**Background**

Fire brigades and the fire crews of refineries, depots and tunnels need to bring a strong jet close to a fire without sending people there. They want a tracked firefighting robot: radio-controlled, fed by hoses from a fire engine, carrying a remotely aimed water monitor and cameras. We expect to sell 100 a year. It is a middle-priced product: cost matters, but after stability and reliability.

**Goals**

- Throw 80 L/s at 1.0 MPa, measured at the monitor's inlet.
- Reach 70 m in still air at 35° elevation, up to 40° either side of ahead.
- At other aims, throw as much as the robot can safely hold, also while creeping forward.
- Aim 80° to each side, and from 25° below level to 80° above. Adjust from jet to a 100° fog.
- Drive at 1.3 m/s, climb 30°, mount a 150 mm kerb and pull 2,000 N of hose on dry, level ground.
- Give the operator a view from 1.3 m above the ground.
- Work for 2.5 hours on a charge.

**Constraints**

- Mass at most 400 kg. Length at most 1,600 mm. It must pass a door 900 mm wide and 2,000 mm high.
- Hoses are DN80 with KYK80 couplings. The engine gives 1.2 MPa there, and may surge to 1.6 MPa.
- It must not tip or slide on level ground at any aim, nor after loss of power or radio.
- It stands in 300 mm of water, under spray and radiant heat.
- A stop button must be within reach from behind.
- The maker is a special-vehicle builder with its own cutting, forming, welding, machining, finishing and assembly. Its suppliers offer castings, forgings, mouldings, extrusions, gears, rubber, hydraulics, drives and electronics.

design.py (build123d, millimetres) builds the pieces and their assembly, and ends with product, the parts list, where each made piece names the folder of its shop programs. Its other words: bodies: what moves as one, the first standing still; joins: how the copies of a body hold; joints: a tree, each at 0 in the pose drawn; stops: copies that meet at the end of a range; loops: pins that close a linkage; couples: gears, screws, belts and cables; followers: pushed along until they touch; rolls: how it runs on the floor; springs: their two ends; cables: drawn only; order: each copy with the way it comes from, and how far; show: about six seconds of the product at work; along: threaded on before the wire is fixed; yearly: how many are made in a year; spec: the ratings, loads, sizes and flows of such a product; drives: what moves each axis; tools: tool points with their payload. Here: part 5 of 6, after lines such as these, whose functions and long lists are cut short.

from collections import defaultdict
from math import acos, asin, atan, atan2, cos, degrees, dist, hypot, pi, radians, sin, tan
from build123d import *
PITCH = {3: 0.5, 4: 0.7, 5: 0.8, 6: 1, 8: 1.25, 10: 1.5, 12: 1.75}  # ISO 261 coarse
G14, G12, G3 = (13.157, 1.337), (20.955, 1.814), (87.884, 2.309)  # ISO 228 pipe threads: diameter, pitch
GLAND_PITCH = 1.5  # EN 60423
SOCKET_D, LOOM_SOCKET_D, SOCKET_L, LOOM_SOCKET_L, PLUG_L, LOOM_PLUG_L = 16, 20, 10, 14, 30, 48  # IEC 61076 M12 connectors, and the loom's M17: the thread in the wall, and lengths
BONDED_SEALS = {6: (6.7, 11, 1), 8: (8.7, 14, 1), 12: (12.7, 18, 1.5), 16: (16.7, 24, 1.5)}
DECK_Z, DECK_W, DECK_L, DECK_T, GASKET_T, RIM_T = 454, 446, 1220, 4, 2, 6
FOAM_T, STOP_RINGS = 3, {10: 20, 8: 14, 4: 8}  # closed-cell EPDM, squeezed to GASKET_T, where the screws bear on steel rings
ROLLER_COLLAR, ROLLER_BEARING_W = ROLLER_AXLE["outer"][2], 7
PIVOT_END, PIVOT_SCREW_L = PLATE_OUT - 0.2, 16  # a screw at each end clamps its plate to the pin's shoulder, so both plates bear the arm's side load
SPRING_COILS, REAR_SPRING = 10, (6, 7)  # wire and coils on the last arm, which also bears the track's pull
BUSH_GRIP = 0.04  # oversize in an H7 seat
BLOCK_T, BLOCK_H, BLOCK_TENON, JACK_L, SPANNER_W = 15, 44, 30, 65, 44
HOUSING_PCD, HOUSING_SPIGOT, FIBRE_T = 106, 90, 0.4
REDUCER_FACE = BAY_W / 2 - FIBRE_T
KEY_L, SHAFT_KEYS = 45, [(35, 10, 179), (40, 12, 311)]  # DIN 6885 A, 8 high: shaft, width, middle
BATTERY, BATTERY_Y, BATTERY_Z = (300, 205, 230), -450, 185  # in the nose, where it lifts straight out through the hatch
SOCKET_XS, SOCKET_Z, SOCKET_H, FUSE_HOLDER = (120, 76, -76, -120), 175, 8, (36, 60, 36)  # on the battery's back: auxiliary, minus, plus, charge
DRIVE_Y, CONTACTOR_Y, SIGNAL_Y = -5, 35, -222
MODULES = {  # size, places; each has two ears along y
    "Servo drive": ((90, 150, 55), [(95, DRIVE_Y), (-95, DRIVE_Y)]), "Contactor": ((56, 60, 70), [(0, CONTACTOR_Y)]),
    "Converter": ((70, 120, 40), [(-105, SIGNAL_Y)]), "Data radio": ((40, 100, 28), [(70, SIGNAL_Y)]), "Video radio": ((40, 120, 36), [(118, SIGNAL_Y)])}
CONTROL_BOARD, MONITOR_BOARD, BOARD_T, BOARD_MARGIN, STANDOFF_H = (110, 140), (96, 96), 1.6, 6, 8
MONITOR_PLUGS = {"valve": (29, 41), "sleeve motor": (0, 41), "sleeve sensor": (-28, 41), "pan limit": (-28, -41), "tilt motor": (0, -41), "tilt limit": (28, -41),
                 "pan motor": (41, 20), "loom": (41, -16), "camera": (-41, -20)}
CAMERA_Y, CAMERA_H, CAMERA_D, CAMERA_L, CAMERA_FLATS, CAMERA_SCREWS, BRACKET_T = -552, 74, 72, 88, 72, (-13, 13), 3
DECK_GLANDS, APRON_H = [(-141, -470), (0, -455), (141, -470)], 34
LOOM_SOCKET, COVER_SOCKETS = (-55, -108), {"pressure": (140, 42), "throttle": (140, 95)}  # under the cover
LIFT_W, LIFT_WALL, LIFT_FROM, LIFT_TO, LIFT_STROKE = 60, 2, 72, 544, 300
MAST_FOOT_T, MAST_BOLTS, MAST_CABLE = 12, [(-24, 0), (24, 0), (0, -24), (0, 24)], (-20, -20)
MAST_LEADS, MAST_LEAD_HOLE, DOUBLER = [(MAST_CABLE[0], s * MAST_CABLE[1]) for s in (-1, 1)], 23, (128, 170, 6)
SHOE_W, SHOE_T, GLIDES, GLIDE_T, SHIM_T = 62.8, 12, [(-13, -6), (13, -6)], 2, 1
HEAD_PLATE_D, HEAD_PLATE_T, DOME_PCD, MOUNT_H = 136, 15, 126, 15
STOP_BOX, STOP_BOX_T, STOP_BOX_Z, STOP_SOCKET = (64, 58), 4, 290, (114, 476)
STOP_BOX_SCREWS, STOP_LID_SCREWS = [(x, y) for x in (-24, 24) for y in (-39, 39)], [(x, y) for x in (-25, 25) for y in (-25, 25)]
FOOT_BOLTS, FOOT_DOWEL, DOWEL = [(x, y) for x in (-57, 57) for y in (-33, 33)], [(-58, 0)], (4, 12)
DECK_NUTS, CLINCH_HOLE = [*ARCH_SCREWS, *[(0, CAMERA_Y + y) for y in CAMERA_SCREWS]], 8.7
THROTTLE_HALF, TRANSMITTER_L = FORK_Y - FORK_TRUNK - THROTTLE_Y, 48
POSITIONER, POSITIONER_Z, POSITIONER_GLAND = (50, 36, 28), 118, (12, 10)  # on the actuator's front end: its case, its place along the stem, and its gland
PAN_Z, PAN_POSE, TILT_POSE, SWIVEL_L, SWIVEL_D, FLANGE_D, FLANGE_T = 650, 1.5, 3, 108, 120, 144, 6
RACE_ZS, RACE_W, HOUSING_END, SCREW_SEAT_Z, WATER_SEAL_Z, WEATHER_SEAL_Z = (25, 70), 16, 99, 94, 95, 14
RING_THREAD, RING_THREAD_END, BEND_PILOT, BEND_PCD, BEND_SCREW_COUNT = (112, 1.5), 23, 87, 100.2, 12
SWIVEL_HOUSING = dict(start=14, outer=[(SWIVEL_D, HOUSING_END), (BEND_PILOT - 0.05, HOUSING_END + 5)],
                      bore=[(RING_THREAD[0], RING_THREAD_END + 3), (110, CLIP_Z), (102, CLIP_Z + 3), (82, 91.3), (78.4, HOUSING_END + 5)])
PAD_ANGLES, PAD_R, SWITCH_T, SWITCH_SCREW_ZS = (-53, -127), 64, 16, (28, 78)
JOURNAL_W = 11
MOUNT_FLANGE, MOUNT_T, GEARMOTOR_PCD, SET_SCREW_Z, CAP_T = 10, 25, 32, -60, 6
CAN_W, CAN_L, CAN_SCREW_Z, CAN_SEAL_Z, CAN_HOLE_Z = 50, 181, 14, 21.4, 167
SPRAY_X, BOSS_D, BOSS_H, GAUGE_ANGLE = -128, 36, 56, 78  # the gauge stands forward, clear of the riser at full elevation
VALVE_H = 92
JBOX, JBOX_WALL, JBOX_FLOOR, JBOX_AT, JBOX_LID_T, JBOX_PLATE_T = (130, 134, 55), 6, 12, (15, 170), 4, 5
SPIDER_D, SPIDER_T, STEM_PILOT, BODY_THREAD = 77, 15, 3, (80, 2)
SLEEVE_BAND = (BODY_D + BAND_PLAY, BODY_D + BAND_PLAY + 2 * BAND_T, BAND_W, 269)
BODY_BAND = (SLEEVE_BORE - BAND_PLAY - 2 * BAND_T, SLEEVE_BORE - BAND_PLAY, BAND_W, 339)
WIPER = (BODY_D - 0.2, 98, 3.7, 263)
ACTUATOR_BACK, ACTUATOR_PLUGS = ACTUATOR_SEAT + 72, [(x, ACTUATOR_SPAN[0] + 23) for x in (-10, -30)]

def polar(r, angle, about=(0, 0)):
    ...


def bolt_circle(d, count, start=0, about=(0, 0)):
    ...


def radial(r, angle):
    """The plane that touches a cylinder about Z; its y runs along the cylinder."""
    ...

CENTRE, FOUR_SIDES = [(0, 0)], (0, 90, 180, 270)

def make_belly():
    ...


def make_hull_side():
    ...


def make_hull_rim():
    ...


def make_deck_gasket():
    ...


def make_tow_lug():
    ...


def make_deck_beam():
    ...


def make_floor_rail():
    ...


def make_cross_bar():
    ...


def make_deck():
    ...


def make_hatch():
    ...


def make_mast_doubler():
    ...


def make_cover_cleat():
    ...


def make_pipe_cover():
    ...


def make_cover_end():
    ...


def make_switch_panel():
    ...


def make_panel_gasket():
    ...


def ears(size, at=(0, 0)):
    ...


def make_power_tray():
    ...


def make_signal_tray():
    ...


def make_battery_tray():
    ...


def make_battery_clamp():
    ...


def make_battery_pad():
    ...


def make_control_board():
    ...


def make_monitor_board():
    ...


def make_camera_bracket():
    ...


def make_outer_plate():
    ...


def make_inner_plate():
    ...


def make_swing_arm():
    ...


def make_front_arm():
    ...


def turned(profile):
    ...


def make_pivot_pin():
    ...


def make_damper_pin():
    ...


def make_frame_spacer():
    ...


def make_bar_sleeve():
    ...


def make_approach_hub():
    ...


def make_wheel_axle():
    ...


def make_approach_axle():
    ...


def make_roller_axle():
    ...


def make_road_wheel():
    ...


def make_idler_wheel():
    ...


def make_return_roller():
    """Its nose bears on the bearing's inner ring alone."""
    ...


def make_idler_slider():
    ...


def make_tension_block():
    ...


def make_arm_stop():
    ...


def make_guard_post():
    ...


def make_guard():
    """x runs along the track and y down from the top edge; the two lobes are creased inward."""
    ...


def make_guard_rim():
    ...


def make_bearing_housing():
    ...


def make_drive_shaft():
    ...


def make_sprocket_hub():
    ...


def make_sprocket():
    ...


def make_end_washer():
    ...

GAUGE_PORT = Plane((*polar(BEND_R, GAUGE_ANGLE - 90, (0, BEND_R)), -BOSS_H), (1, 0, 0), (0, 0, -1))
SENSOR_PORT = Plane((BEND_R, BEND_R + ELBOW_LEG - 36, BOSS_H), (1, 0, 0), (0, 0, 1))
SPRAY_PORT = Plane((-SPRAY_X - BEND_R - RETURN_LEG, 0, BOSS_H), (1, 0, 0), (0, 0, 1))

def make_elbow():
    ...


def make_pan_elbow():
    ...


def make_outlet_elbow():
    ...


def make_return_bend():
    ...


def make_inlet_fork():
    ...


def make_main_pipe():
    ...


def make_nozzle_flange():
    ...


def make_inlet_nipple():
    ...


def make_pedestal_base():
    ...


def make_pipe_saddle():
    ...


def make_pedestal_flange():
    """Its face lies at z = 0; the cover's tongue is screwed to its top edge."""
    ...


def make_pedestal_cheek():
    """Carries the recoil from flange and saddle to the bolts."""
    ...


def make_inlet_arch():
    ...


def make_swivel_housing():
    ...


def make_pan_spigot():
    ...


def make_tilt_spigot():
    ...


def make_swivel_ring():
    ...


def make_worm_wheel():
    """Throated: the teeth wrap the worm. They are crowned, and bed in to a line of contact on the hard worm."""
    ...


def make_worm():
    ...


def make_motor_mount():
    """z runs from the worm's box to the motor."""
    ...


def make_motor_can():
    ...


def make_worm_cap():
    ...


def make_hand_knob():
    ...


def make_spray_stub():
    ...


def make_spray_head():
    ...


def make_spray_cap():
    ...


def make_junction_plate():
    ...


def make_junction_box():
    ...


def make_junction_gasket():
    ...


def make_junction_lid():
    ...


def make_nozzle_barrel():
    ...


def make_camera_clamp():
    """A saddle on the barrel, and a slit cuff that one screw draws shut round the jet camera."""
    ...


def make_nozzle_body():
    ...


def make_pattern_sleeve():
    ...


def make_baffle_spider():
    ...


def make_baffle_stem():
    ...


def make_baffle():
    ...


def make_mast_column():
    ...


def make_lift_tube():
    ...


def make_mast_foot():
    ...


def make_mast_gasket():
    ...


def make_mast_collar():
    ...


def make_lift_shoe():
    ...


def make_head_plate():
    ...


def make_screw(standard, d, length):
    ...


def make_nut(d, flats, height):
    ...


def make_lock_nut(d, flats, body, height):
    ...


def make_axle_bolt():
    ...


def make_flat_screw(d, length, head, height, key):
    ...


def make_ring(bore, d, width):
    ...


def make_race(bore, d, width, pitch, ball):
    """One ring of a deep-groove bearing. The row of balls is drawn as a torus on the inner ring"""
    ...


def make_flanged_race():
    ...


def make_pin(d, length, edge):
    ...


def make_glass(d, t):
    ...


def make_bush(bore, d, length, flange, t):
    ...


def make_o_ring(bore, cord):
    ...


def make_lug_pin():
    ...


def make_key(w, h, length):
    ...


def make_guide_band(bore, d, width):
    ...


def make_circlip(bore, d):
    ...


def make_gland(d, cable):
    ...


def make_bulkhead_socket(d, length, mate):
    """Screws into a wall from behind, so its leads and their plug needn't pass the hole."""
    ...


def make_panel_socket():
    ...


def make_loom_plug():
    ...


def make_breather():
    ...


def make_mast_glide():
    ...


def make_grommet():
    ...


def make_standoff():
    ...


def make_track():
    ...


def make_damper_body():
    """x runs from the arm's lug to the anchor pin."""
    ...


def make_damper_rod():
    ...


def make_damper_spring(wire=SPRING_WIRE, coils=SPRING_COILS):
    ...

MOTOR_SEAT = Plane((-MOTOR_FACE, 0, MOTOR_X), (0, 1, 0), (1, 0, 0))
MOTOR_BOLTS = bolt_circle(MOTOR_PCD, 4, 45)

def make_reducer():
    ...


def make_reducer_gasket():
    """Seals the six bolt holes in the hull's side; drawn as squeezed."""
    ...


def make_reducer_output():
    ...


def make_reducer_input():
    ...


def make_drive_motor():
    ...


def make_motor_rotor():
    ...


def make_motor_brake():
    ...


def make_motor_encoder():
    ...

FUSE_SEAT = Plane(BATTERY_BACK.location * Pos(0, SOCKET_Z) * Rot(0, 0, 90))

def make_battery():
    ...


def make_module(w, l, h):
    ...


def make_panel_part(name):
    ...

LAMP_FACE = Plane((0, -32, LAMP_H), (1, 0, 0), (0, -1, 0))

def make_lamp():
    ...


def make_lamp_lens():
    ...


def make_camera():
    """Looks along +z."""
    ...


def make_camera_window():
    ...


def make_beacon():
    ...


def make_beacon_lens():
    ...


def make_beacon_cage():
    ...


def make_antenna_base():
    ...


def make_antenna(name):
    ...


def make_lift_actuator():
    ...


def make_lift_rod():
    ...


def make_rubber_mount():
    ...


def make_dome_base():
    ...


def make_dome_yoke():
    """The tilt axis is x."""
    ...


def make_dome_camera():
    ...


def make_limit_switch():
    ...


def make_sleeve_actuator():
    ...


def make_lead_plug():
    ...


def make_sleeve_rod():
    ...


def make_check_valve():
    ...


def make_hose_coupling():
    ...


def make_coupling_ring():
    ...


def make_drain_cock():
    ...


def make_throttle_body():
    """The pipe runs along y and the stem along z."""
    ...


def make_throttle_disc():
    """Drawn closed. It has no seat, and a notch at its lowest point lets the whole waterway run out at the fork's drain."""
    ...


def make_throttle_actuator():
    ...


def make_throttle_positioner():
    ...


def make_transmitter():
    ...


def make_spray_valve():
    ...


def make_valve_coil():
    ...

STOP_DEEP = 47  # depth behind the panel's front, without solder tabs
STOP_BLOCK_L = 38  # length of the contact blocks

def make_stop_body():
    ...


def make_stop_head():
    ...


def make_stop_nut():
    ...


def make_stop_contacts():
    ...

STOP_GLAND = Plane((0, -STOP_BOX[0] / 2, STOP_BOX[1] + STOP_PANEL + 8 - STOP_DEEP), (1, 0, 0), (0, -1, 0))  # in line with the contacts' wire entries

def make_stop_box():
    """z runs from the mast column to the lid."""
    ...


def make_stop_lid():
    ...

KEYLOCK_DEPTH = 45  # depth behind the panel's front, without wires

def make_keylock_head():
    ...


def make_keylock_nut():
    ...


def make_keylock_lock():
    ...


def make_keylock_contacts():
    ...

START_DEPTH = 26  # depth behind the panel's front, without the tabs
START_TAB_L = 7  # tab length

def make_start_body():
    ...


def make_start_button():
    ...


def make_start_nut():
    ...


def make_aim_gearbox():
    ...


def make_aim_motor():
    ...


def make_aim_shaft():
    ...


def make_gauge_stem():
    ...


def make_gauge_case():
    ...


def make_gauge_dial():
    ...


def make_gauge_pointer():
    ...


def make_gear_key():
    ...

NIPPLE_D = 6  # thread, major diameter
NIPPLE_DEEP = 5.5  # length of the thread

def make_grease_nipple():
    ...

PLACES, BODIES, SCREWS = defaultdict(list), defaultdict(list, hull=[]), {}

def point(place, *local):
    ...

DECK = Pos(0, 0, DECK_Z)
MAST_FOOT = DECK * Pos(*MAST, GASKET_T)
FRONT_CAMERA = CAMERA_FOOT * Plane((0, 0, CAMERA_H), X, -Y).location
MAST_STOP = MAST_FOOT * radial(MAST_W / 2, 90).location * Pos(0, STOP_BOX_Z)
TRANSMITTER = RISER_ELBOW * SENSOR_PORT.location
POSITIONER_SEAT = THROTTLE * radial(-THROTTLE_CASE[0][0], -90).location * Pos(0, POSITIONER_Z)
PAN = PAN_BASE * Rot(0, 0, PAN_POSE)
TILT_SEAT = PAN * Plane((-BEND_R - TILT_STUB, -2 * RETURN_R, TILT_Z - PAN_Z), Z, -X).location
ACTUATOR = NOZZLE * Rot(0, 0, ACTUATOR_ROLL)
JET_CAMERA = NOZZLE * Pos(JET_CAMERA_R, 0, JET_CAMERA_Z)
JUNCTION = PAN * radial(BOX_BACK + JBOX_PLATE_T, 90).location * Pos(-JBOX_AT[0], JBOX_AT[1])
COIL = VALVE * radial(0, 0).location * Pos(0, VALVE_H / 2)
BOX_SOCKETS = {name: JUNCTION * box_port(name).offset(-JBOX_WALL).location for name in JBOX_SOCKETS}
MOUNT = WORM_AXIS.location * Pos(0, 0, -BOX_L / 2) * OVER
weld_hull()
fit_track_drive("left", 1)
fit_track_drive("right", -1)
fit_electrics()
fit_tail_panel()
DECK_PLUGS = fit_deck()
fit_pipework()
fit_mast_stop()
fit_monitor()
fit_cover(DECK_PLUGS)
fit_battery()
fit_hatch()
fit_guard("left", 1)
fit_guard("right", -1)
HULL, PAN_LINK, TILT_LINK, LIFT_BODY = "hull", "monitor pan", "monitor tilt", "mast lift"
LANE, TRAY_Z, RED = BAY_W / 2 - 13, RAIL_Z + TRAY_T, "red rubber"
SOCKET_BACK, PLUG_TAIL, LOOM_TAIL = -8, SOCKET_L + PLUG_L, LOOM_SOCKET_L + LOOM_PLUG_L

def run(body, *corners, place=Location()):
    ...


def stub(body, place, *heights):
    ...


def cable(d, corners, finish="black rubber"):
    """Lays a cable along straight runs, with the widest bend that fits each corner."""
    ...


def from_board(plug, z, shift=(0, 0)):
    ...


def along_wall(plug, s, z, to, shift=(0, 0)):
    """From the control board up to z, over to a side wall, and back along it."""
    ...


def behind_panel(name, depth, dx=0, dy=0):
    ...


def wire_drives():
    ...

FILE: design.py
def wire_deck():
    cable(6, from_board("supply", 210) + run(HULL, (-115, SIGNAL_Y + 45, 210), (-115, SIGNAL_Y + 45, TRAY_Z + 40)))
    cable(5, along_wall("stop", -1, 335, 400) + run(HULL, (-27, 500, 335)) + behind_panel("Stop button", STOP_DEEP, 5, -14))
    cable(5, run(HULL, (0, CONTACTOR_Y + 10, TRAY_Z + 70), (0, CONTACTOR_Y + 10, 365), (-17, 540, 365)) + behind_panel("Stop button", STOP_DEEP, -5, 14))
    socket = DECK * Pos(*STOP_SOCKET, -DECK_T)
    cable(5, stub(HULL, socket, SOCKET_BACK, -55) + run(HULL, (-27, 545, 395)) + behind_panel("Stop button", STOP_DEEP, 5, 14))  # on to the mast's stop button
    cable(5, stub(HULL, socket, PLUG_TAIL, PLUG_TAIL + 50) + stub(HULL, MAST_STOP * STOP_GLAND.location, 70, (STOP_BLOCK_L - STOP_BOX[0]) / 2))
    for k, (name, *end) in enumerate((("Key switch", KEYLOCK_DEPTH, 0, -15), ("Push button", START_DEPTH + START_TAB_L, 2), ("Pilot lamp", 40))):
        z, terminal = 325 + 10 * k, behind_panel(name, *end)
        cable(5, along_wall("panel", 1, z, 420, (5 - 5 * k, 0)) + run(HULL, (terminal[0][1].X, 520, z)) + terminal)
    cable(5, from_board("video", 215) + run(HULL, (108, SIGNAL_Y - 40, 215), (108, SIGNAL_Y - 40, TRAY_Z + 36)))
    sensor = stub(HULL, TRANSMITTER, COVER_SOCKETS["pressure"][0] - BOSS_H, TRANSMITTER_L)
    positioner = run(HULL, (*COVER_SOCKETS["throttle"], 515)) + stub(HULL, POSITIONER_SEAT * Pos(0, 0, POSITIONER[2] + POSITIONER_GLAND[1]), 15, 0)
    for (plug, at), end, z in zip(COVER_SOCKETS.items(), (sensor, positioner), (355, 365)):
        socket = DECK * Pos(*at, -DECK_T)
        cable(5, along_wall(plug, 1, z, at[1] - 70) + run(HULL, (*at, z)) + stub(HULL, socket, SOCKET_BACK))
        cable(5, stub(HULL, socket, PLUG_TAIL) + end)
    cable(5, along_wall("beacon", -1, 405, 380) + stub(HULL, PLACES["Beacon"][0], -50.5, -12))
    cable(4, from_board("radio", 200) + run(HULL, (70, SIGNAL_Y - 40, 200), (70, SIGNAL_Y - 40, TRAY_Z + 28)))
    cable(4, run(HULL, (80, SIGNAL_Y + 20, TRAY_Z + 28), (80, SIGNAL_Y + 20, 205), (108, SIGNAL_Y + 38, 205), (108, SIGNAL_Y + 38, TRAY_Z + 36)))
    for base, x, y, top, s in zip(PLACES["Antenna base"], (70, 122), (SIGNAL_Y + 42, SIGNAL_Y + 54), (28, 36), (1, -1)):
        cable(5, run(HULL, (x, y, TRAY_Z + top), (x, y, 378), (s * LANE, y, 378), (s * LANE, base.position.Y - 80, 378)) + stub(HULL, base, -77.5, -14))
    # The hatch's leads lie in loops on the battery, so that it can be stood aside
    lamps = [stub(HULL, lamp * LAMP_FACE.location, -100, -60) for lamp in PLACES["Lamp"]]
    camera = stub(HULL, FRONT_CAMERA, CAMERA_Y - DECK_GLANDS[1][1], -CAMERA_L / 2 - 16)
    z = BATTERY_Z + BATTERY[2] + 11
    rises = [from_board("right lamp", z), from_board("left lamp", 230) + run(HULL, (40, -250, z)), run(HULL, *[(100, SIGNAL_Y - 52, up) for up in (TRAY_Z + 36, 395)], (20, -290, 395))]
    for rise, (x, y), side, end in zip(rises, (DECK_GLANDS[0], DECK_GLANDS[2], DECK_GLANDS[1]), (40, -40, -40), (*lamps, camera)):
        cable(5, rise + run(HULL, (x + side, -335, z), (x + side, y - 40, z), (x, y - 40, z), (x, y, z)) + end)
    # The mast's lead is coiled round the actuator: four turns of 720 mm, of which the full lift takes up 300
    for plug, at, z in zip(("lift", "dome"), MAST_LEADS, (390, 400)):
        tail = stub(HULL, MAST_FOOT * Pos(*at), z - MAST_FOOT.position.Z, -PLUG_TAIL)
        cable(4, along_wall(plug, 1, z, tail[0][1].Y - 70) + tail)
    x, y = MAST_CABLE
    cable(3, run(HULL, (x, -y, MAST_FOOT_T), (x, -y, 23), (-12.7, 12.7, 23), place=MAST_FOOT))
    coil = [(*polar(33, 225 + 60 * k), 27 + k) for k in range(1, 24)]
    cable(4, run(HULL, (x, y, MAST_FOOT_T), (x, y, 26), *coil[:12], place=MAST_FOOT) + run(LIFT_BODY, *coil[12:], (x, y, 51), (x, y, LIFT_TO + HEAD_PLATE_T + MOUNT_H), place=MAST_FOOT))


def into_box(name, lead=30):
    tail = LOOM_TAIL if name == "loom" else PLUG_TAIL
    return stub(PAN_LINK, BOX_SOCKETS[name], tail + lead, tail)


def wire_monitor():
    on_pan = lambda *corners: run(PAN_LINK, *corners, place=PAN)
    from_motor = lambda seat: stub(PAN_LINK, seat * MOUNT * radial(CAN_W / 2, -90).location * Pos(0, CAN_HOLE_Z), PLUG_TAIL, PLUG_TAIL + 22)
    for name, socket in BOX_SOCKETS.items():
        inside = stub(PAN_LINK, socket, SOCKET_BACK, SOCKET_BACK - 11)
        cable(3, inside + run(PAN_LINK, (*MONITOR_PLUGS[name], JBOX_FLOOR + STANDOFF_H + BOARD_T), place=JUNCTION))
    socket = DECK * Pos(*LOOM_SOCKET, -DECK_T)
    cable(8, from_board("monitor", 345) + stub(HULL, socket, -50, SOCKET_BACK))
    loop = run(HULL, (22, -174, 566), (66, -212, 552), (138, -208, 550), (138, -142, 596), (45, -140, 618)) + on_pan((-22, -100, 6))
    loom = on_pan((-100, -108, 14), (-175, -112, 42), (-182, -60, 100), (-160, 70, 112))
    cable(8, stub(HULL, socket, LOOM_TAIL, LOOM_TAIL + 18) + loop + loom + into_box("loom"))
    cable(14, loop)  # spiral wrap over the free loop
    cable(5, from_motor(PAN) + on_pan((-205, 75, 190)) + into_box("pan motor"))
    cable(5, from_motor(TILT_SEAT) + on_pan((-150, 110, -5)) + into_box("tilt motor", 65))
    pan_switch, tilt_switch = (run(PAN_LINK, (0, 98, 10), (0, 128, 10), place=seat * radial(PAD_R, a).location) for seat, a in zip((PAN, TILT_SEAT), PAD_ANGLES))
    cable(5, pan_switch + on_pan((90, -25, 115), (100, 80, 30)) + into_box("pan limit"))
    cable(5, tilt_switch + on_pan((-195, -160, 90), (-225, -20, 5), (-150, 121, 12)) + into_box("tilt limit", 45))
    cable(5, stub(PAN_LINK, COIL * radial(46, -90).location * Pos(0, 78), 0, 28) + on_pan((-38, 70, 285)) + into_box("valve"))
    # The sleeve's leads hang in a loop that lets the nozzle stand upright
    for name, at, k in zip(("sleeve motor", "sleeve sensor"), ACTUATOR_PLUGS, (0, 8)):
        tail = ACTUATOR * radial(ACTUATOR_BACK + PLUG_L, 0).location * Pos(*at)
        cable(5, stub(TILT_LINK, tail, 0, 55 + 2 * k) + on_pan((-222 - k, -262, 42 - k), (-232 - k, -120, 62), (-180 - k, 66, 140), (-110 - k, 95, 315 + k)) + into_box(name, 45 + k))
    cable(5, stub(TILT_LINK, JET_CAMERA, -CAMERA_L / 2 - 16, -CAMERA_L / 2 - 50) + on_pan((70, -125, 45), (95, -40, 60), (120, 60, 140)) + into_box("camera", 22))


wire_drives()
wire_deck()
wire_monitor()

def copies(name, piece):
    return [place * piece for place in PLACES[name]]


if __name__ == "__main__":
    assembly = Compound(children=[
        *copies("Belly", make_belly()),  # Belly
        *copies("Hull side", make_hull_side()),  # Hull side
        *copies("Floor rail", make_floor_rail()),  # Floor rail
        *copies("Cross bar", make_cross_bar()),  # Cross bar
        *copies("Deck beam", make_deck_beam()),  # Deck beam
        *copies("Hull rim", make_hull_rim()),  # Hull rim
        *copies("Tow lug", make_tow_lug()),  # Tow lug
        *copies("Battery tray", make_battery_tray()),  # Battery tray
        *copies("Bilge plug", make_flat_screw(12, 12, 17, 3, 6)),  # Bilge plug
        *copies("Reducer", make_reducer()),  # Reducer
        *copies("Reducer output", make_reducer_output()),  # Reducer output
        *copies("Reducer input", make_reducer_input()),  # Reducer input
        *copies("Drive motor", make_drive_motor()),  # Drive motor
        *copies("Motor rotor", make_motor_rotor()),  # Motor rotor
        *copies("Motor brake", make_motor_brake()),  # Motor brake
        *copies("Motor encoder", make_motor_encoder()),  # Motor encoder
        *copies("Reducer gasket", make_reducer_gasket()),  # Reducer gasket
        *copies("Bearing housing", make_bearing_housing()),  # Bearing housing
        *copies("Drive shaft", make_drive_shaft()),  # Drive shaft
        *copies("Key 10x8", make_key(10, 8, KEY_L)),  # Key 10x8
        *copies("Key 12x8", make_key(12, 8, KEY_L)),  # Key 12x8
        *copies("Shaft seal", make_ring(55, 72, 8)),  # Shaft seal
        *copies("Bore circlip", make_circlip(70, 83.5)),  # Bore circlip
        *copies("Bearing 6208 outer", make_race(52.8, 80, 18, 60, 12.04)),  # Bearing 6208 outer
        *copies("Bearing 6208 inner", make_race(40, 52.6, 18, 60, 12)),  # Bearing 6208 inner
        *copies("O-ring 87x2", make_o_ring(87, 2)),  # O-ring 87x2
        *copies("Inner plate", make_inner_plate()),  # Inner plate
        *copies("Approach hub", make_approach_hub()),  # Approach hub
        *copies("Bar sleeve", make_bar_sleeve()),  # Bar sleeve
        *copies("Damper pin", make_damper_pin()),  # Damper pin
        *copies("Arm stop", make_arm_stop()),  # Arm stop
        *copies("Pivot pin", make_pivot_pin()),  # Pivot pin
        *copies("Pivot screw", make_flat_screw(8, PIVOT_SCREW_L, 18, 1.6, 4)),  # Pivot screw
        *copies("Frame spacer", make_frame_spacer()),  # Frame spacer
        *copies("Lock nut M10", make_lock_nut(10, 16, 8.4, 11.4)),  # Lock nut M10
        *copies("Front arm", make_front_arm()),  # Front arm
        *copies("Arm bush", make_bush(16, 18 + BUSH_GRIP, 16, 24, 1)),  # Arm bush
        *copies("Lug pin", make_lug_pin()),  # Lug pin
        *copies("Damper body", make_damper_body()),  # Damper body
        *copies("Damper rod", make_damper_rod()),  # Damper rod
        *copies("Damper spring", make_damper_spring()),  # Damper spring
        *copies("Rear damper body", make_damper_body()),  # Rear damper body
        *copies("Rear damper rod", make_damper_rod()),  # Rear damper rod
        *copies("Rear damper spring", make_damper_spring(*REAR_SPRING)),  # Rear damper spring
        *copies("Road wheel", make_road_wheel()),  # Road wheel
        *copies("Axle bolt", make_axle_bolt()),  # Axle bolt
        *copies("Wheel axle", make_wheel_axle()),  # Wheel axle
        *copies("Bearing 6204 outer", make_ring(29.2, 47, 14)),  # Bearing 6204 outer
        *copies("Bearing 6204 inner", make_ring(20, 28.6, 14)),  # Bearing 6204 inner
        *copies("Swing arm", make_swing_arm()),  # Swing arm
        *copies("Idler slider", make_idler_slider()),  # Idler slider
        *copies("Tension bolt", make_screw("ISO4017", 10, JACK_L)),  # Tension bolt
        *copies("Idler wheel", make_idler_wheel()),  # Idler wheel
        *copies("Tension block", make_tension_block()),  # Tension block
        *copies("Return roller", make_return_roller()),  # Return roller

        *copies("Guard post", make_guard_post()),  # Guard post
        *copies("Guard pad", turned(dict(start=-3, outer=[(13.4, 16, 0)]))),  # Guard pad
        *copies("Roller axle", make_roller_axle()),  # Roller axle
        *copies("Approach axle", make_approach_axle()),  # Approach axle
        *copies("Bearing 6004 outer", make_ring(27.6, 42, 12)),  # Bearing 6004 outer
        *copies("Bearing 6004 inner", make_ring(20, 27, 12)),  # Bearing 6004 inner
        *copies("Bearing F6804 outer", make_flanged_race()),  # Bearing F6804 outer
        *copies("Bearing F6804 inner", make_ring(20, 23.8, ROLLER_BEARING_W)),  # Bearing F6804 inner
        *copies("Outer plate", make_outer_plate()),  # Outer plate
        *copies("Sprocket hub", make_sprocket_hub()),  # Sprocket hub
        *copies("Sprocket", make_sprocket()),  # Sprocket
        *copies("End washer", make_end_washer()),  # End washer
        *copies("Track", make_track()),  # Track
        *copies("Power tray", make_power_tray()),  # Power tray
        *copies("Servo drive", make_module(*MODULES["Servo drive"][0])),  # Servo drive
        *copies("Contactor", make_module(*MODULES["Contactor"][0])),  # Contactor
        *copies("Fuse holder", make_module(*FUSE_HOLDER)),  # Fuse holder
        *copies("Signal tray", make_signal_tray()),  # Signal tray
        *copies("Converter", make_module(*MODULES["Converter"][0])),  # Converter
        *copies("Data radio", make_module(*MODULES["Data radio"][0])),  # Data radio
        *copies("Video radio", make_module(*MODULES["Video radio"][0])),  # Video radio
        *copies("Standoff", make_standoff()),  # Standoff
        *copies("Control board", make_control_board()),  # Control board
        *copies("Battery", make_battery()),  # Battery
        *copies("Battery clamp", make_battery_clamp()),  # Battery clamp
        *copies("Battery pad", make_battery_pad()),  # Battery pad
        *copies("Switch panel", make_switch_panel()),  # Switch panel
        *copies("Pilot lamp", make_panel_part("Pilot lamp")),  # Pilot lamp
        *copies("Panel nut M16", make_nut(16, 19, 4)),  # Panel nut M16
        *copies("Charge socket", make_panel_part("Charge socket")),  # Charge socket
        *copies("Panel nut M24", make_nut(24, 28, 4)),  # Panel nut M24
        *copies("Push button", make_start_body()),  # Push button
        *copies("Button cap", make_start_button()),  # Button cap
        *copies("Button nut", make_start_nut()),  # Button nut
        *copies("Stop button", make_stop_body()),  # Stop button
        *copies("Stop head", make_stop_head()),  # Stop head
        *copies("Stop nut", make_stop_nut()),  # Stop nut
        *copies("Stop contacts", make_stop_contacts()),  # Stop contacts
        *copies("Stop box", make_stop_box()),  # Stop box
        *copies("Stop lid", make_stop_lid()),  # Stop lid
        *copies("Key switch", make_keylock_head()),  # Key switch
        *copies("Key lock", make_keylock_lock()),  # Key lock
        *copies("Key switch nut", make_keylock_nut()),  # Key switch nut
        *copies("Key contacts", make_keylock_contacts()),  # Key contacts
        *copies("Panel gasket", make_panel_gasket()),  # Panel gasket
        *copies("Gasket stop M4", make_ring(4.3, STOP_RINGS[4], GASKET_T)),  # Gasket stop M4
        *copies("Deck", make_deck()),  # Deck
        *copies("Hatch", make_hatch()),  # Hatch
        *copies("Cover cleat", make_cover_cleat()),  # Cover cleat
        *copies("Mast doubler", make_mast_doubler()),  # Mast doubler
        *copies("Clinch nut M6", make_bush(6, CLINCH_HOLE, 0.9, 11, 4)),  # Clinch nut M6
        *copies("Gland M12", make_gland(12, 5)),  # Gland M12
        *copies("Bulkhead socket", make_bulkhead_socket(SOCKET_D, SOCKET_L, 12)),  # Bulkhead socket
        *copies("Panel socket", make_panel_socket()),  # Panel socket
        *copies("Lead plug", make_lead_plug()),  # Lead plug
        *copies("Loom socket", make_bulkhead_socket(LOOM_SOCKET_D, LOOM_SOCKET_L, 17)),  # Loom socket
        *copies("Loom plug", make_loom_plug()),  # Loom plug
        *copies("Breather", make_breather()),  # Breather
        *copies("Bonded seal M6", make_ring(*BONDED_SEALS[6])),  # Bonded seal M6
        *copies("Bonded seal M8", make_ring(*BONDED_SEALS[8])),  # Bonded seal M8
        *copies("Bonded seal M12", make_ring(*BONDED_SEALS[12])),  # Bonded seal M12
        *copies("Bonded seal M16", make_ring(*BONDED_SEALS[16])),  # Bonded seal M16
        *copies("Lamp", make_lamp()),  # Lamp
        *copies("Lamp lens", make_lamp_lens()),  # Lamp lens
        *copies("Lock nut M8", make_lock_nut(8, 13, 6.8, 9.2)),  # Lock nut M8
        *copies("Camera bracket", make_camera_bracket()),  # Camera bracket
        *copies("Camera", make_camera()),  # Camera
        *copies("Camera window", make_camera_window()),  # Camera window
        *copies("Beacon", make_beacon()),  # Beacon
        *copies("Beacon lens", make_beacon_lens()),  # Beacon lens
        *copies("Beacon cage", make_beacon_cage()),  # Beacon cage
        *copies("Antenna base", make_antenna_base()),  # Antenna base
        *copies("Data antenna", make_antenna("Data antenna")),  # Data antenna
        *copies("Video antenna", make_antenna("Video antenna")),  # Video antenna
        *copies("Mast column", make_mast_column()),  # Mast column
        *copies("Mast foot", make_mast_foot()),  # Mast foot
        *copies("Mast gasket", make_mast_gasket()),  # Mast gasket
        *copies("Gasket stop M8", make_ring(8.4, STOP_RINGS[8], GASKET_T)),  # Gasket stop M8
        *copies("Lift tube", make_lift_tube()),  # Lift tube
        *copies("Head plate", make_head_plate()),  # Head plate
        *copies("Lift actuator", make_lift_actuator()),  # Lift actuator
        *copies("Lift rod", make_lift_rod()),  # Lift rod
        *copies("Mast collar", make_mast_collar()),  # Mast collar
        *copies("Lift shoe", make_lift_shoe()),  # Lift shoe
        *copies("Mast glide", make_mast_glide()),  # Mast glide
        *copies("Glide shim", make_ring(5.1, 10, SHIM_T)),  # Glide shim
        *copies("Dome base", make_dome_base()),  # Dome base
        *copies("Dome yoke", make_dome_yoke()),  # Dome yoke
        *copies("Dome camera", make_dome_camera()),  # Dome camera
        *copies("Dome window", make_glass(36, 3)),  # Dome window
        *copies("Rubber mount", make_rubber_mount()),  # Rubber mount
        *copies("Deck gasket", make_deck_gasket()),  # Deck gasket
        *copies("Gasket stop M10", make_ring(10.5, STOP_RINGS[10], GASKET_T)),  # Gasket stop M10
        *copies("Pedestal base", make_pedestal_base()),  # Pedestal base
        *copies("Inlet fork", make_inlet_fork()),  # Inlet fork
        *copies("Main pipe", make_main_pipe()),  # Main pipe
        *copies("Throttle body", make_throttle_body()),  # Throttle body
        *copies("Throttle disc", make_throttle_disc()),  # Throttle disc
        *copies("Throttle actuator", make_throttle_actuator()),  # Throttle actuator
        *copies("Throttle positioner", make_throttle_positioner()),  # Throttle positioner
        *copies("Pipe saddle", make_pipe_saddle()),  # Pipe saddle
        *copies("Pedestal flange", make_pedestal_flange()),  # Pedestal flange
        *copies("O-ring 90x2", make_o_ring(90, 2)),  # O-ring 90x2
        *copies("Pedestal cheek", make_pedestal_cheek()),  # Pedestal cheek
        *copies("Elbow", make_elbow()),  # Elbow
        *copies("Pressure transmitter", make_transmitter()),  # Pressure transmitter
        *copies("Nozzle flange", make_nozzle_flange()),  # Nozzle flange
        *copies("Dowel 4x12", make_pin(*DOWEL, 0.4)),  # Dowel 4x12
        *copies("Inlet arch", make_inlet_arch()),  # Inlet arch
        *copies("Inlet nipple", make_inlet_nipple()),  # Inlet nipple
        *copies("Drain cock", make_drain_cock()),  # Drain cock
        *copies("Check valve", make_check_valve()),  # Check valve
        *copies("Hose coupling", make_hose_coupling()),  # Hose coupling
        *copies("Coupling ring", make_coupling_ring()),  # Coupling ring
        *copies("Pipe cover", make_pipe_cover()),  # Pipe cover
        *copies("Cover end", make_cover_end()),  # Cover end
        *copies("Grommet", make_grommet()),  # Grommet
        *copies("Swivel housing", make_swivel_housing()),  # Swivel housing
        *copies("Pan elbow", make_pan_elbow()),  # Pan elbow
        *copies("Return bend", make_return_bend()),  # Return bend
        *copies("Outlet elbow", make_outlet_elbow()),  # Outlet elbow
        *copies("Pan spigot", make_pan_spigot()),  # Pan spigot
        *copies("Tilt spigot", make_tilt_spigot()),  # Tilt spigot
        *copies("Worm wheel", make_worm_wheel()),  # Worm wheel
        *copies("Worm", make_worm()),  # Worm
        *copies("Circlip", make_circlip(76.5, 90)),  # Circlip
        *copies("Bearing 6916 outer", make_race(90.6, 110, RACE_W, 95, 9.54)),  # Bearing 6916 outer
        *copies("Bearing 6916 inner", make_race(80, 90.4, RACE_W, 95, 9.5)),  # Bearing 6916 inner
        *copies("Bearing 7202 outer", make_ring(22.9, 35, JOURNAL_W)),  # Bearing 7202 outer
        *copies("Bearing 7202 inner", make_ring(15, 22.7, JOURNAL_W)),  # Bearing 7202 inner
        *copies("Swivel ring", make_swivel_ring()),  # Swivel ring
        *copies("Key 6x6", make_gear_key()),  # Key 6x6
        *copies("O-ring 77x3", make_o_ring(77, 3)),  # O-ring 77x3
        *copies("Gear motor", make_aim_gearbox()),  # Gear motor
        *copies("Gear motor shaft", make_aim_shaft()),  # Gear motor shaft
        *copies("Gear motor can", make_aim_motor()),  # Gear motor can
        *copies("Motor mount", make_motor_mount()),  # Motor mount
        *copies("Motor can", make_motor_can()),  # Motor can
        *copies("O-ring 42x2", make_o_ring(42, 2)),  # O-ring 42x2
        *copies("Worm cap", make_worm_cap()),  # Worm cap
        *copies("Worm seal", make_ring(11.9, 22, 7)),  # Worm seal
        *copies("Grease nipple", make_grease_nipple()),  # Grease nipple
        *copies("Hand knob", make_hand_knob()),  # Hand knob
        *copies("Limit switch", make_limit_switch()),  # Limit switch
        *copies("Limit magnet", make_pin(6, FLANGE_T, 0.2)),  # Limit magnet
        *copies("Junction box", make_junction_box()),  # Junction box
        *copies("Junction plate", make_junction_plate()),  # Junction plate
        *copies("Monitor board", make_monitor_board()),  # Monitor board
        *copies("Junction gasket", make_junction_gasket()),  # Junction gasket
        *copies("Junction lid", make_junction_lid()),  # Junction lid
        *copies("Spray stub", make_spray_stub()),  # Spray stub
        *copies("Spray valve", make_spray_valve()),  # Spray valve
        *copies("Valve coil", make_valve_coil()),  # Valve coil
        *copies("Spray head", make_spray_head()),  # Spray head
        *copies("Spray cap", make_spray_cap()),  # Spray cap
        *copies("Gauge stem", make_gauge_stem()),  # Gauge stem
        *copies("Gauge case", make_gauge_case()),  # Gauge case
        *copies("Gauge dial", make_gauge_dial()),  # Gauge dial
        *copies("Gauge pointer", make_gauge_pointer()),  # Gauge pointer
        *copies("Baffle spider", make_baffle_spider()),  # Baffle spider
        *copies("Baffle stem", make_baffle_stem()),  # Baffle stem
        *copies("Sleeve actuator", make_sleeve_actuator()),  # Sleeve actuator
        *copies("Sleeve rod", make_sleeve_rod()),  # Sleeve rod
        *copies("Nozzle barrel", make_nozzle_barrel()),  # Nozzle barrel
        *copies("Nozzle body", make_nozzle_body()),  # Nozzle body
        *copies("Camera clamp", make_camera_clamp()),  # Camera clamp
        *copies("Pattern sleeve", make_pattern_sleeve()),  # Pattern sleeve
        *copies("Sleeve band", make_guide_band(*SLEEVE_BAND[:3])),  # Sleeve band
        *copies("Body band", make_guide_band(*BODY_BAND[:3])),  # Body band
        *copies("Sleeve wiper", make_ring(*WIPER[:3])),  # Sleeve wiper
        *copies("Baffle", make_baffle()),  # Baffle
        *copies("Actuator plug", make_lead_plug()),  # Actuator plug
        *copies("O-ring 72x2", make_o_ring(72, 2)),  # O-ring 72x2
        *copies("Guard", make_guard()),  # Guard
        *copies("Guard rim", make_guard_rim()),  # Guard rim
        *copies("Cap screw M8x25", make_screw("ISO4762", 8, 25)),  # Cap screw M8x25
        *copies("Hex bolt M8x90", make_screw("ISO4017", 8, 90)),  # Hex bolt M8x90
        *copies("Hex bolt M10x70", make_screw("ISO4017", 10, 70)),  # Hex bolt M10x70
        *copies("Hex bolt M8x25", make_screw("ISO4017", 8, 25)),  # Hex bolt M8x25
        *copies("Hex bolt M12x25", make_screw("ISO4017", 12, 25)),  # Hex bolt M12x25
        *copies("Hex bolt M12x30", make_screw("ISO4017", 12, 30)),  # Hex bolt M12x30
        *copies("Cap screw M4x8", make_screw("ISO4762", 4, 8)),  # Cap screw M4x8
        *copies("Cap screw M6x16", make_screw("ISO4762", 6, 16)),  # Cap screw M6x16
        *copies("Cap screw M3x6", make_screw("ISO4762", 3, 6)),  # Cap screw M3x6
        *copies("Cap screw M6x12", make_screw("ISO4762", 6, 12)),  # Cap screw M6x12
        *copies("Button screw M4x8", make_screw("ISO7380", 4, 8)),  # Button screw M4x8
        *copies("Button screw M6x12", make_screw("ISO7380", 6, 12)),  # Button screw M6x12
        *copies("Button screw M4x10", make_screw("ISO7380", 4, 10)),  # Button screw M4x10
        *copies("Button screw M6x20", make_screw("ISO7380", 6, 20)),  # Button screw M6x20
        *copies("Cap screw M8x30", make_screw("ISO4762", 8, 30)),  # Cap screw M8x30
        *copies("Cap screw M4x12", make_screw("ISO4762", 4, 12)),  # Cap screw M4x12
        *copies("Cap screw M4x16", make_screw("ISO4762", 4, 16)),  # Cap screw M4x16
        *copies("Hex bolt M10x35", make_screw("ISO4017", 10, 35)),  # Hex bolt M10x35
        *copies("Button screw M5x10", make_screw("ISO7380", 5, 10)),  # Button screw M5x10
        *copies("Set screw M4x6", make_screw("ISO4026", 4, 6)),  # Set screw M4x6
        *copies("Cap screw M4x25", make_screw("ISO4762", 4, 25)),  # Cap screw M4x25
        *copies("Cap screw M6x8", make_screw("ISO4762", 6, 8)),  # Cap screw M6x8
        *copies("Set screw M4x5", make_screw("ISO4026", 4, 5)),  # Set screw M4x5
        *copies("Cap screw M5x12", make_screw("ISO4762", 5, 12)),  # Cap screw M5x12
        *copies("Cap screw M8x35", make_screw("ISO4762", 8, 35)),  # Cap screw M8x35
        *copies("Cap screw M5x16", make_screw("ISO4762", 5, 16)),  # Cap screw M5x16
        *copies("Cap screw M5x25", make_screw("ISO4762", 5, 25)),  # Cap screw M5x25
        *copies("Cap screw M10x30", make_screw("ISO4762", 10, 30)),  # Cap screw M10x30
        *copies("Button screw M6x16", make_screw("ISO7380", 6, 16)),  # Button screw M6x16
        *copies("Cap screw M5x20", make_screw("ISO4762", 5, 20)),  # Cap screw M5x20
    ])

STEEL, STRONG_STEEL, STAINLESS, ALUMINIUM = "mild steel S235", "structural steel S355", "stainless steel 304", "aluminium 6061-T6"
BLACK, ORANGE, ZINC, ANODISED = "black paint", "#f26a1b paint", "zinc steel", "#232427 anodised"
DAMPER = "coil-over oil damper 143 mm, stroke 31, spring 21 N/mm with 14 mm of preload"
REAR_DAMPER = "coil-over oil damper 143 mm, stroke 31, spring 61 N/mm with 5 mm of preload"
REDUCER = "right-angle planetary gearbox reducer 120, 20:1, 320 N m, keyed hollow output 35"
MOTOR = "brushless servo motor 130, 48 V 2.4 kW, 7.7 N m, 3000 rpm rated and 3500 top, with 24 V spring brake and encoder"
DOME = "pan-tilt camera head 12 V 15 W, IP68, with two geared motors and slip ring"
GEAR_MOTOR = "planetary gear motor 42 mm, 24 V, 60 rpm, 5 N m, encoder"
LIFT = "tubular linear actuator 24 V 30 W, 300 N, 20 mm/s, stroke 300, self-locking"
PUSHER = "nozzle linear actuator 24 V 50 W, 2500 N, 6 mm/s, stroke 50, self-locking, IP67"
BUTTERFLY = "weld-end swing-through butterfly control valve DN80, 1.6 MPa, multi-hole disc, with modulating spring-return actuator 24 V 25 W, 30 N m, and CAN positioner with absolute encoder, IP67"
LAMP, CAMERA, SIGNAL, WHIP = "LED work lamp 24 V 18 W, IP67", "infrared camera 12 V 4 W, IP68", "beacon with sounder 24 V 5 W", "whip antenna with bulkhead mount"
STOP, COUPLING = "emergency stop button 22 mm, 40 mm head, twist release, 2 NC", "fire hose quick coupling KYK80, G3, 1.6 MPa"
STOP_CASE = "die-cast aluminium enclosure 64 x 64 x 60 for one 22 mm button, with sealed lid, two fixing ears and M12 entry, IP67"
KEYLOCK, START = "panel key switch 22 mm, 2 positions, maintained, 1 NO", "panel push button 16 mm, momentary, flush, 3 A"
SOLENOID, GAUGE = "water solenoid valve G1/2, normally open, 24 V 12 W, with strainer", "back-entry pressure gauge 63, 0 to 25 bar, G1/4"


def thread(male, size, z0, z1, plane=Plane.XY, points=CENTRE):
    d, pitch = size if isinstance(size, tuple) else (size, PITCH[size])
    return [{"male": male, "d": d, "pitch": pitch, "from": point(plane.location, *p, z0), "to": point(plane.location, *p, z1)} for p in points]


def made(folder, material, finish, threads=(), **more):
    return {"folder": folder, "material": material, "finish": finish, **({"threads": threads} if threads else {}), **more}


def bought(name, material, finish, grams, threads=(), **more):
    return {"bought": name, "material": material, "finish": finish, "grams": grams, **({"threads": threads} if threads else {}), **more}


PLUG_THREAD = thread(False, (12, 1), SOCKET_L, SOCKET_L - 8)
PIECES = {
    "Belly": made("belly", STEEL, BLACK),
    "Hull side": made("hull_side", STEEL, BLACK),
    "Hull rim": made("hull_rim", STEEL, BLACK),
    "Deck beam": made("deck_beam", STEEL, BLACK),
    "Floor rail": made("floor_rail", STEEL, BLACK),
    "Cross bar": made("cross_bar", STRONG_STEEL, BLACK),
    "Tow lug": made("tow_lug", STEEL, BLACK),
    "Battery tray": made("battery_tray", STEEL, BLACK),
    "Inner plate": made("inner_plate", STRONG_STEEL, BLACK),
    "Outer plate": made("outer_plate", STRONG_STEEL, BLACK),
    "Bearing housing": made("bearing_housing", STEEL, BLACK),
    "Junction plate": made("junction_plate", STEEL, BLACK),
    "Switch panel": made("switch_panel", STEEL, BLACK),
    "Mast column": made("mast_column", STEEL, BLACK),
    "Mast foot": made("mast_foot", STEEL, BLACK),
    "Deck": made("deck", STEEL, ORANGE),
    "Hatch": made("hatch", STEEL, ORANGE),
    "Mast doubler": made("mast_doubler", STEEL, ORANGE),
    "Cover cleat": made("cover_cleat", STEEL, ORANGE),
    "Pipe cover": made("pipe_cover", "steel DC01", ORANGE),
    "Cover end": made("cover_end", "steel DC01", ORANGE),
    "Battery clamp": made("battery_clamp", STEEL, ZINC),
    "Tension block": made("tension_block", STEEL, ZINC),
    "Idler slider": made("idler_slider", STRONG_STEEL, ZINC),
    "Frame spacer": made("frame_spacer", STEEL, ZINC),
    "Bar sleeve": made("bar_sleeve", STEEL, ZINC),
    "Approach hub": made("approach_hub", STEEL, ZINC),
    "Arm stop": made("arm_stop", STEEL, ZINC),
    "End washer": made("end_washer", STEEL, ZINC),
    "Pivot pin": made("pivot_pin", "steel C45", ZINC),
    "Damper pin": made("damper_pin", "steel C45", ZINC),
    "Wheel axle": made("wheel_axle", "steel C45", ZINC),
    "Approach axle": made("approach_axle", "steel C45", ZINC),
    "Roller axle": made("roller_axle", "steel C45", ZINC),
    "Sprocket hub": made("sprocket_hub", "steel C45", ZINC),
    "Drive shaft": made("drive_shaft", "alloy steel 42CrMo4", "steel"),
    "Worm": made("worm", "stainless steel 420", "stainless steel"),
    "Sprocket": made("sprocket", "wear steel 450 HB", BLACK),
    "Swing arm": made("swing_arm", "cast steel", BLACK),
    "Front arm": made("front_arm", "cast steel", BLACK),
    "Return roller": made("return_roller", ALUMINIUM, BLACK),
    "Guard post": made("guard_post", ALUMINIUM, BLACK),
    "Motor can": made("motor_can", ALUMINIUM, BLACK),
    "Worm cap": made("worm_cap", ALUMINIUM, BLACK),
    "Hand knob": made("hand_knob", ALUMINIUM, BLACK),
    "Junction box": made("junction_box", ALUMINIUM, BLACK),
    "Junction lid": made("junction_lid", ALUMINIUM, BLACK),
    "Lift tube": made("lift_tube", ALUMINIUM, ANODISED),
    "Head plate": made("head_plate", ALUMINIUM, ANODISED),
    "Motor mount": made("motor_mount", ALUMINIUM, ANODISED),
    "Nozzle barrel": made("nozzle_barrel", ALUMINIUM, ANODISED, thread(False, BODY_THREAD, 206, 226.5)),
    "Pattern sleeve": made("pattern_sleeve", ALUMINIUM, ANODISED),
    "Baffle": made("baffle", ALUMINIUM, ANODISED),
    "Spray head": made("spray_head", ALUMINIUM, ANODISED, thread(True, G12, -14, -3)),
    "Spray cap": made("spray_cap", ALUMINIUM, ANODISED),
    "Swivel ring": made("swivel_ring", ALUMINIUM, ANODISED, thread(True, RING_THREAD, 16.5, RING_THREAD_END)),
    "Road wheel": made("road_wheel", "aluminium A356", BLACK),
    "Idler wheel": made("idler_wheel", "aluminium A356", BLACK),
    "Power tray": made("power_tray", ALUMINIUM, "aluminium"),
    "Signal tray": made("signal_tray", ALUMINIUM, "aluminium"),
    "Nozzle body": made("nozzle_body", ALUMINIUM, "aluminium", thread(True, BODY_THREAD, 207, 223), inside=ANODISED),
    "Camera clamp": made("camera_clamp", ALUMINIUM, ANODISED),
    "Guard": made("guard", "aluminium 5052-H32", "white paint"),
    "Guard rim": made("guard_rim", "aluminium 5052-H32", "white paint"),
    "Elbow": made("elbow", STAINLESS, ORANGE, thread(False, G14, 0, -14, SENSOR_PORT)),
    "Pan elbow": made("pan_elbow", STAINLESS, ORANGE),
    "Outlet elbow": made("outlet_elbow", STAINLESS, ORANGE, thread(False, G14, 0, -14, GAUGE_PORT)),
    "Return bend": made("return_bend", STAINLESS, ORANGE, thread(False, G12, 0, -14, SPRAY_PORT)),
    "Inlet fork": made("inlet_fork", STAINLESS, ORANGE),
    "Main pipe": made("main_pipe", STAINLESS, ORANGE),
    "Nozzle flange": made("nozzle_flange", STAINLESS, ORANGE),
    "Inlet nipple": made("inlet_nipple", STAINLESS, ORANGE, thread(True, G3, 45, 64)),
    "Pedestal base": made("pedestal_base", STAINLESS, ORANGE),
    "Pipe saddle": made("pipe_saddle", STAINLESS, ORANGE),
    "Pedestal flange": made("pedestal_flange", STAINLESS, ORANGE),
    "Pedestal cheek": made("pedestal_cheek", STAINLESS, ORANGE),
    "Inlet arch": made("inlet_arch", STAINLESS, ORANGE),
    "Swivel housing": made("swivel_housing", STAINLESS, ORANGE, thread(False, RING_THREAD, SWIVEL_HOUSING["start"], RING_THREAD_END)),
    "Pan spigot": made("pan_spigot", STAINLESS, ORANGE),
    "Tilt spigot": made("tilt_spigot", STAINLESS, ORANGE),
    "Spray stub": made("spray_stub", STAINLESS, ORANGE, thread(True, G12, -13, -3) + thread(True, G12, 43, 54)),
    "Camera bracket": made("camera_bracket", STAINLESS, "stainless steel"),
    "Baffle spider": made("baffle_spider", STAINLESS, "stainless steel"),
    "Baffle stem": made("baffle_stem", STAINLESS, "stainless steel"),
    "Worm wheel": made("worm_wheel", "phosphor bronze", "bronze"),
    "Mast collar": made("mast_collar", "acetal (POM)", "black plastic"),
    "Lift shoe": made("lift_shoe", "acetal (POM)", "black plastic"),
    "Deck gasket": made("deck_gasket", "foam", "black rubber"),
    "Panel gasket": made("panel_gasket", "foam", "black rubber"),
    "Mast gasket": made("mast_gasket", "foam", "black rubber"),
    "Battery pad": made("battery_pad", "foam", "black rubber"),
    "Junction gasket": made("junction_gasket", "foam", "black rubber"),
    "Control board": made("control_board", "FR4", "green"),
    "Monitor board": made("monitor_board", "FR4", "green"),
    "Track": bought("rubber track belt 150 x 60 x 51, flame-retardant, on steel cores and cords", "rubber", "#2b2b2d rubber", 15500),
    "Damper body": bought(DAMPER, "aluminium", "#232427 anodised", 130),
    "Damper rod": bought(DAMPER, "steel", "chrome", 90),
    "Damper spring": bought(DAMPER, "spring steel", "black paint", 150),
    "Rear damper body": bought(REAR_DAMPER, "aluminium", "#232427 anodised", 130),
    "Rear damper rod": bought(REAR_DAMPER, "steel", "chrome", 90),
    "Rear damper spring": bought(REAR_DAMPER, "spring steel", "black paint", 155),
    "Reducer": bought(REDUCER, "aluminium and steel", "grey paint", 7600, thread(False, 8, REDUCER_FACE, REDUCER_FACE - 22, points=bolt_circle(HOUSING_PCD, 6)) + thread(False, 8, 0, 16, MOTOR_SEAT, MOTOR_BOLTS)),
    "Reducer gasket": bought("aramid fibre flange gasket 124 x 90 x 0.5", "aramid fibre and NBR", "green", 6),
    "Reducer output": bought(REDUCER, "steel", "steel", 2400),
    "Reducer input": bought(REDUCER, "steel", "steel", 400),
    "Drive motor": bought(MOTOR, "aluminium and steel", "black paint", 6000),
    "Motor rotor": bought(MOTOR, "steel", "steel", 3200),
    "Motor brake": bought(MOTOR, "steel", "black paint", 1600),
    "Motor encoder": bought(MOTOR, "aluminium", "aluminium", 250),
    "Battery": bought("lithium battery 48 V 70 Ah, 13S NMC, in a case with handles, protection board, thermistors and fused auxiliary and charge sockets", "steel", "blue paint", 24000, thread(False, 4, 0, -8, FUSE_SEAT, ears(FUSE_HOLDER))),
    "Servo drive": bought("servo drive 48 V 60 A, 120 A peak, CAN, with brake output", "aluminium", "#232427 anodised", 1000),
    "Contactor": bought("DC contactor 200 A with precharge, coil 24 V", "PA6", "black plastic", 450),
    "Fuse holder": bought("fuse holder with 200 A 80 V fuse", "PA6", "black plastic", 120),
    "Converter": bought("DC converter 48 V to 24 V 15 A and 12 V 5 A, fused", "aluminium", "aluminium", 550),
    "Data radio": bought("data radio 433 MHz, 12 V 3 W", "aluminium", "aluminium", 160),
    "Video radio": bought("video encoder and radio, 12 V 12 W", "aluminium", "aluminium", 280),
    "Charge socket": bought("sealed charge socket 60 V 30 A with cap and interlock pin", "PA6", "black plastic", 60, thread(True, (24, 1), 0, -14)),
    "Pilot lamp": bought("LED pilot lamp 16 mm, 24 V 0.5 W", "PA6", "green plastic", 12, thread(True, (16, 1), 0, -14)),
    "Stop button": bought(STOP, "pa6", "yellow plastic", 14, thread(True, (22, 1.5), -13, -0.5)),
    "Stop head": bought(STOP, "pa6", "red plastic", 14),
    "Stop nut": bought(STOP, "pa6", "grey plastic", 4, thread(False, (22, 1.5), -8, -2)),
    "Stop contacts": bought(STOP, "pa6", "grey plastic", 28),
    "Stop box": bought(STOP_CASE, "aluminium", "yellow paint", 240, thread(False, 4, STOP_BOX[1], STOP_BOX[1] - 7, points=STOP_LID_SCREWS) + thread(False, (12, GLAND_PITCH), 0, -STOP_BOX_T, STOP_GLAND)),
    "Stop lid": bought(STOP_CASE, "aluminium", "yellow paint", 21),
    "Key switch": bought(KEYLOCK, "pa6", "black plastic", 12, thread(True, (22, 1.5), -2, -16)),
    "Key lock": bought(KEYLOCK, "zinc alloy", "chrome", 24),
    "Key switch nut": bought(KEYLOCK, "pa6", "grey plastic", 2.5, thread(False, (22, 1.5), -2, -7)),
    "Key contacts": bought(KEYLOCK, "pa6", "grey plastic", 20),
    "Push button": bought(START, "stainless steel 304", "stainless steel", 13.7, thread(True, (16, 1), 0, -15)),
    "Button cap": bought(START, "stainless steel 304", "stainless steel", 2.3),
    "Button nut": bought(START, "nickel brass", "nickel", 2.4, thread(False, (16, 1), -2, -5)),
    "Panel nut M16": bought("panel nut M16 x 1", "brass", "nickel", 4, thread(False, (16, 1), 0, 4)),
    "Panel nut M24": bought("panel nut M24 x 1", "brass", "nickel", 6, thread(False, (24, 1), 0, 4)),
    "Standoff": bought("hexagon standoff M3 x 8, male-female", "brass", "brass", 2, thread(True, 3, 0, -6) + thread(False, 3, STANDOFF_H, STANDOFF_H - 6)),
    "Gland M12": bought("brass cable gland M12 x 1.5, IP68", "brass", "nickel", 15, thread(True, (12, GLAND_PITCH), 0, -6)),
    "Bulkhead socket": bought("sealed panel socket M12 A, 8 poles, 2 A, rear mount M16 x 1.5 on an O-ring, with leads", "brass", "nickel", 20, thread(True, (SOCKET_D, GLAND_PITCH), 0, SOCKET_L) + PLUG_THREAD),
    "Panel socket": bought("sealed panel socket M12 A, 8 poles, 2 A, front mount M16 x 1.5 on an O-ring, with leads", "brass", "nickel", 21, thread(True, (SOCKET_D, GLAND_PITCH), 0, -MAST_FOOT_T) + PLUG_THREAD),
    "Lead plug": bought("sealed cable plug M12 x 1, 8 poles, 2 A", "brass", "nickel", 20, thread(True, (12, 1), 0, -7)),
    "Loom socket": bought("sealed panel socket M17, 8 poles, 14 A, rear mount M20 x 1.5 on an O-ring, with leads", "brass", "nickel", 35,
                          thread(True, (LOOM_SOCKET_D, GLAND_PITCH), 0, LOOM_SOCKET_L) + thread(False, (17, 1), LOOM_SOCKET_L, LOOM_SOCKET_L - 8)),
    "Loom plug": bought("sealed cable plug M17 x 1, 8 poles, 14 A", "brass", "nickel", 60, thread(True, (17, 1), 0, -7)),
    "Breather": bought("pressure-equalising membrane vent M12 x 1.5, IP68", "PA6", "black plastic", 3, thread(True, (12, GLAND_PITCH), 0, -6)),
    "Bilge plug": bought("screw plug DIN908 M12x1.5, stainless, hexagon socket 6", "stainless steel", "stainless steel", 13.4, thread(True, (12, GLAND_PITCH), 0, -12)),
    **{f"Bonded seal M{size}": bought(f"bonded seal M{size}, {bore} x {d} x {t}, nitrile, 400 bar", "stainless steel", "stainless steel", grams)
       for (size, (bore, d, t)), grams in zip(BONDED_SEALS.items(), (0.4, 0.6, 1.2, 2.2))},
    "Grommet": bought("open rubber grommet 40 x 34, 2 mm panel", "rubber", "black rubber", 16),
    "Gasket stop M4": bought("spacer ring 4.3 x 8 x 2", "stainless steel", "stainless steel", 0.6),
    "Gasket stop M8": bought("spacer ring 8.4 x 14 x 2", "stainless steel", "stainless steel", 1.6),
    "Gasket stop M10": {"bought": "ISO7089 M10"},
    "Lamp": bought(LAMP, "aluminium", "black paint", 380, thread(True, 8, 0, -16)),
    "Lamp lens": bought(LAMP, "PC", "white plastic", 20),
    "Camera": bought(CAMERA, "stainless steel", "stainless steel", 750, [t for a in (0, 180) for t in thread(False, 6, 0, -12, radial(CAMERA_FLATS / 2, a))]),
    "Camera window": bought(CAMERA, "glass", "#39464d plastic", 12),
    "Beacon": bought(SIGNAL, "aluminium", "black paint", 260, thread(True, (16, 1), 0, -12)),
    "Beacon lens": bought(SIGNAL, "PC", "red plastic", 70),
    "Beacon cage": bought(SIGNAL, "stainless steel", "stainless steel", 110),
    "Antenna base": bought(WHIP, "brass", "chrome", 130, thread(True, (16, 1), 0, -14)),
    "Data antenna": bought(WHIP, "steel", "black paint", 70),
    "Video antenna": bought(WHIP, "steel", "black paint", 90),
    "Lift actuator": bought(LIFT, "aluminium", "aluminium", 800, thread(False, 6, 0, 10)),

    "Lift rod": bought(LIFT, "stainless steel", "stainless steel", 300, thread(False, 8, LIFT_TO - MAST_FOOT_T, LIFT_TO - MAST_FOOT_T - 18)),
    "Mast glide": bought("screw-in glide, head 10 x 2, M5 x 6", "acetal (POM)", "black plastic", 0.4, thread(True, 5, 0, -6)),
    "Glide shim": bought("pack of shim rings 5 x 10, DIN 988, 0.3 to 1.7 thick", "stainless steel", "stainless steel", 0.5),
    "Rubber mount": bought("rubber buffer 10 x 15, M4 stud and M4 nut", "rubber", "black rubber", 4, thread(True, 4, 0, -8) + thread(False, 4, MOUNT_H, MOUNT_H - 7)),
    "Dome base": bought(DOME, "aluminium", "#2a2c30 paint", 900),
    "Dome yoke": bought(DOME, "aluminium", "#2a2c30 paint", 1000),
    "Dome camera": bought(DOME, "aluminium", "#2a2c30 paint", 600),
    "Dome window": bought(DOME, "glass", "#101820 plastic", 8),
    "Gear motor": bought(GEAR_MOTOR, "steel and zinc", "steel", 350, thread(False, 4, 0, -8, points=bolt_circle(GEARMOTOR_PCD, 4, 45))),
    "Gear motor shaft": bought(GEAR_MOTOR, "steel C45", "steel", 11.8),
    "Gear motor can": bought(GEAR_MOTOR, "zinc steel", "grey zinc steel", 352),
    "Limit switch": bought("Hall limit switch 24 V, 10 mm sensing range, IP67", "aluminium", "#f26a1b paint", 110),
    "Limit magnet": {"bought": "MAGNET 6x6"},
    "Grease nipple": bought("grease nipple DIN71412 A M6 x 1", "stainless steel", "stainless steel", 3, thread(True, NIPPLE_D, 0, -NIPPLE_DEEP)),
    "Actuator plug": bought("sealed cable plug M12 x 1, 4 poles, 4 A", "brass", "nickel", 20, thread(True, (12, 1), 0, -7)),
    "Sleeve actuator": bought(PUSHER, "aluminium", "black paint", 1200, thread(False, (12, 1), 0, -10, radial(ACTUATOR_BACK, 0), ACTUATOR_PLUGS)),
    "Sleeve rod": bought(PUSHER, "stainless steel", "stainless steel", 250),
    "Sleeve band": bought("rod guide ring 90 x 93 x 9.7, PTFE-bronze, scarf-cut", "PTFE", "brown plastic", 13, flexible=True),
    "Body band": bought("piston guide ring from strip 9.7 x 1.5, PTFE-bronze, scarf-cut", "PTFE", "brown plastic", 13, flexible=True),
    "Sleeve wiper": bought("wiper ring 90 x 98, NBR", "rubber NBR", "black rubber", 5),
    "Check valve": bought("twin-flap check valve DN80, G3, 1.6 MPa", "brass", "brass", 1400, thread(False, G3, 0, 24) + thread(True, G3, 55, 73)),
    "Hose coupling": bought(COUPLING, "aluminium", "aluminium", 480, thread(False, G3, 0, 18)),
    "Coupling ring": bought(COUPLING, "PA6", "#3550b0 plastic", 60),
    "Drain cock": bought("drain cock G1/4", "brass", "brass", 45, thread(True, G14, 0, -7)),
    "Throttle body": bought(BUTTERFLY, STAINLESS, ORANGE, 1550),
    "Throttle disc": bought(BUTTERFLY, STAINLESS, "stainless steel", 400),
    "Throttle actuator": bought(BUTTERFLY, "aluminium", "black paint", 1100),
    "Throttle positioner": bought(BUTTERFLY, "aluminium", "black paint", 120),
    "Pressure transmitter": bought("pressure transmitter G1/4, 0 to 25 bar, 4 to 20 mA, 24 V, IP67", "stainless steel", "stainless steel", 80, thread(True, G14, 0, -12)),
    "Spray valve": bought(SOLENOID, "stainless steel", "stainless steel", 650, thread(False, G12, 0, 15) + thread(False, G12, VALVE_H, VALVE_H - 15)),
    "Valve coil": bought(SOLENOID, "steel and copper", "#2a2c30 paint", 350),
    "Gauge stem": bought(GAUGE, "brass", "brass", 32, thread(True, G14, 0, -11)),
    "Gauge case": bought(GAUGE, "mild steel S235", "chrome", 77),
    "Gauge dial": bought(GAUGE, "aluminium", "white paint", 3.8),
    "Gauge pointer": bought(GAUGE, "aluminium", "black paint", 0.4),
    "Axle bolt": bought("hexagon bolt M8 x 18 with captive washer 24 and locking patch", "stainless steel", "stainless steel", 19, thread(True, 8, 0, -18)),
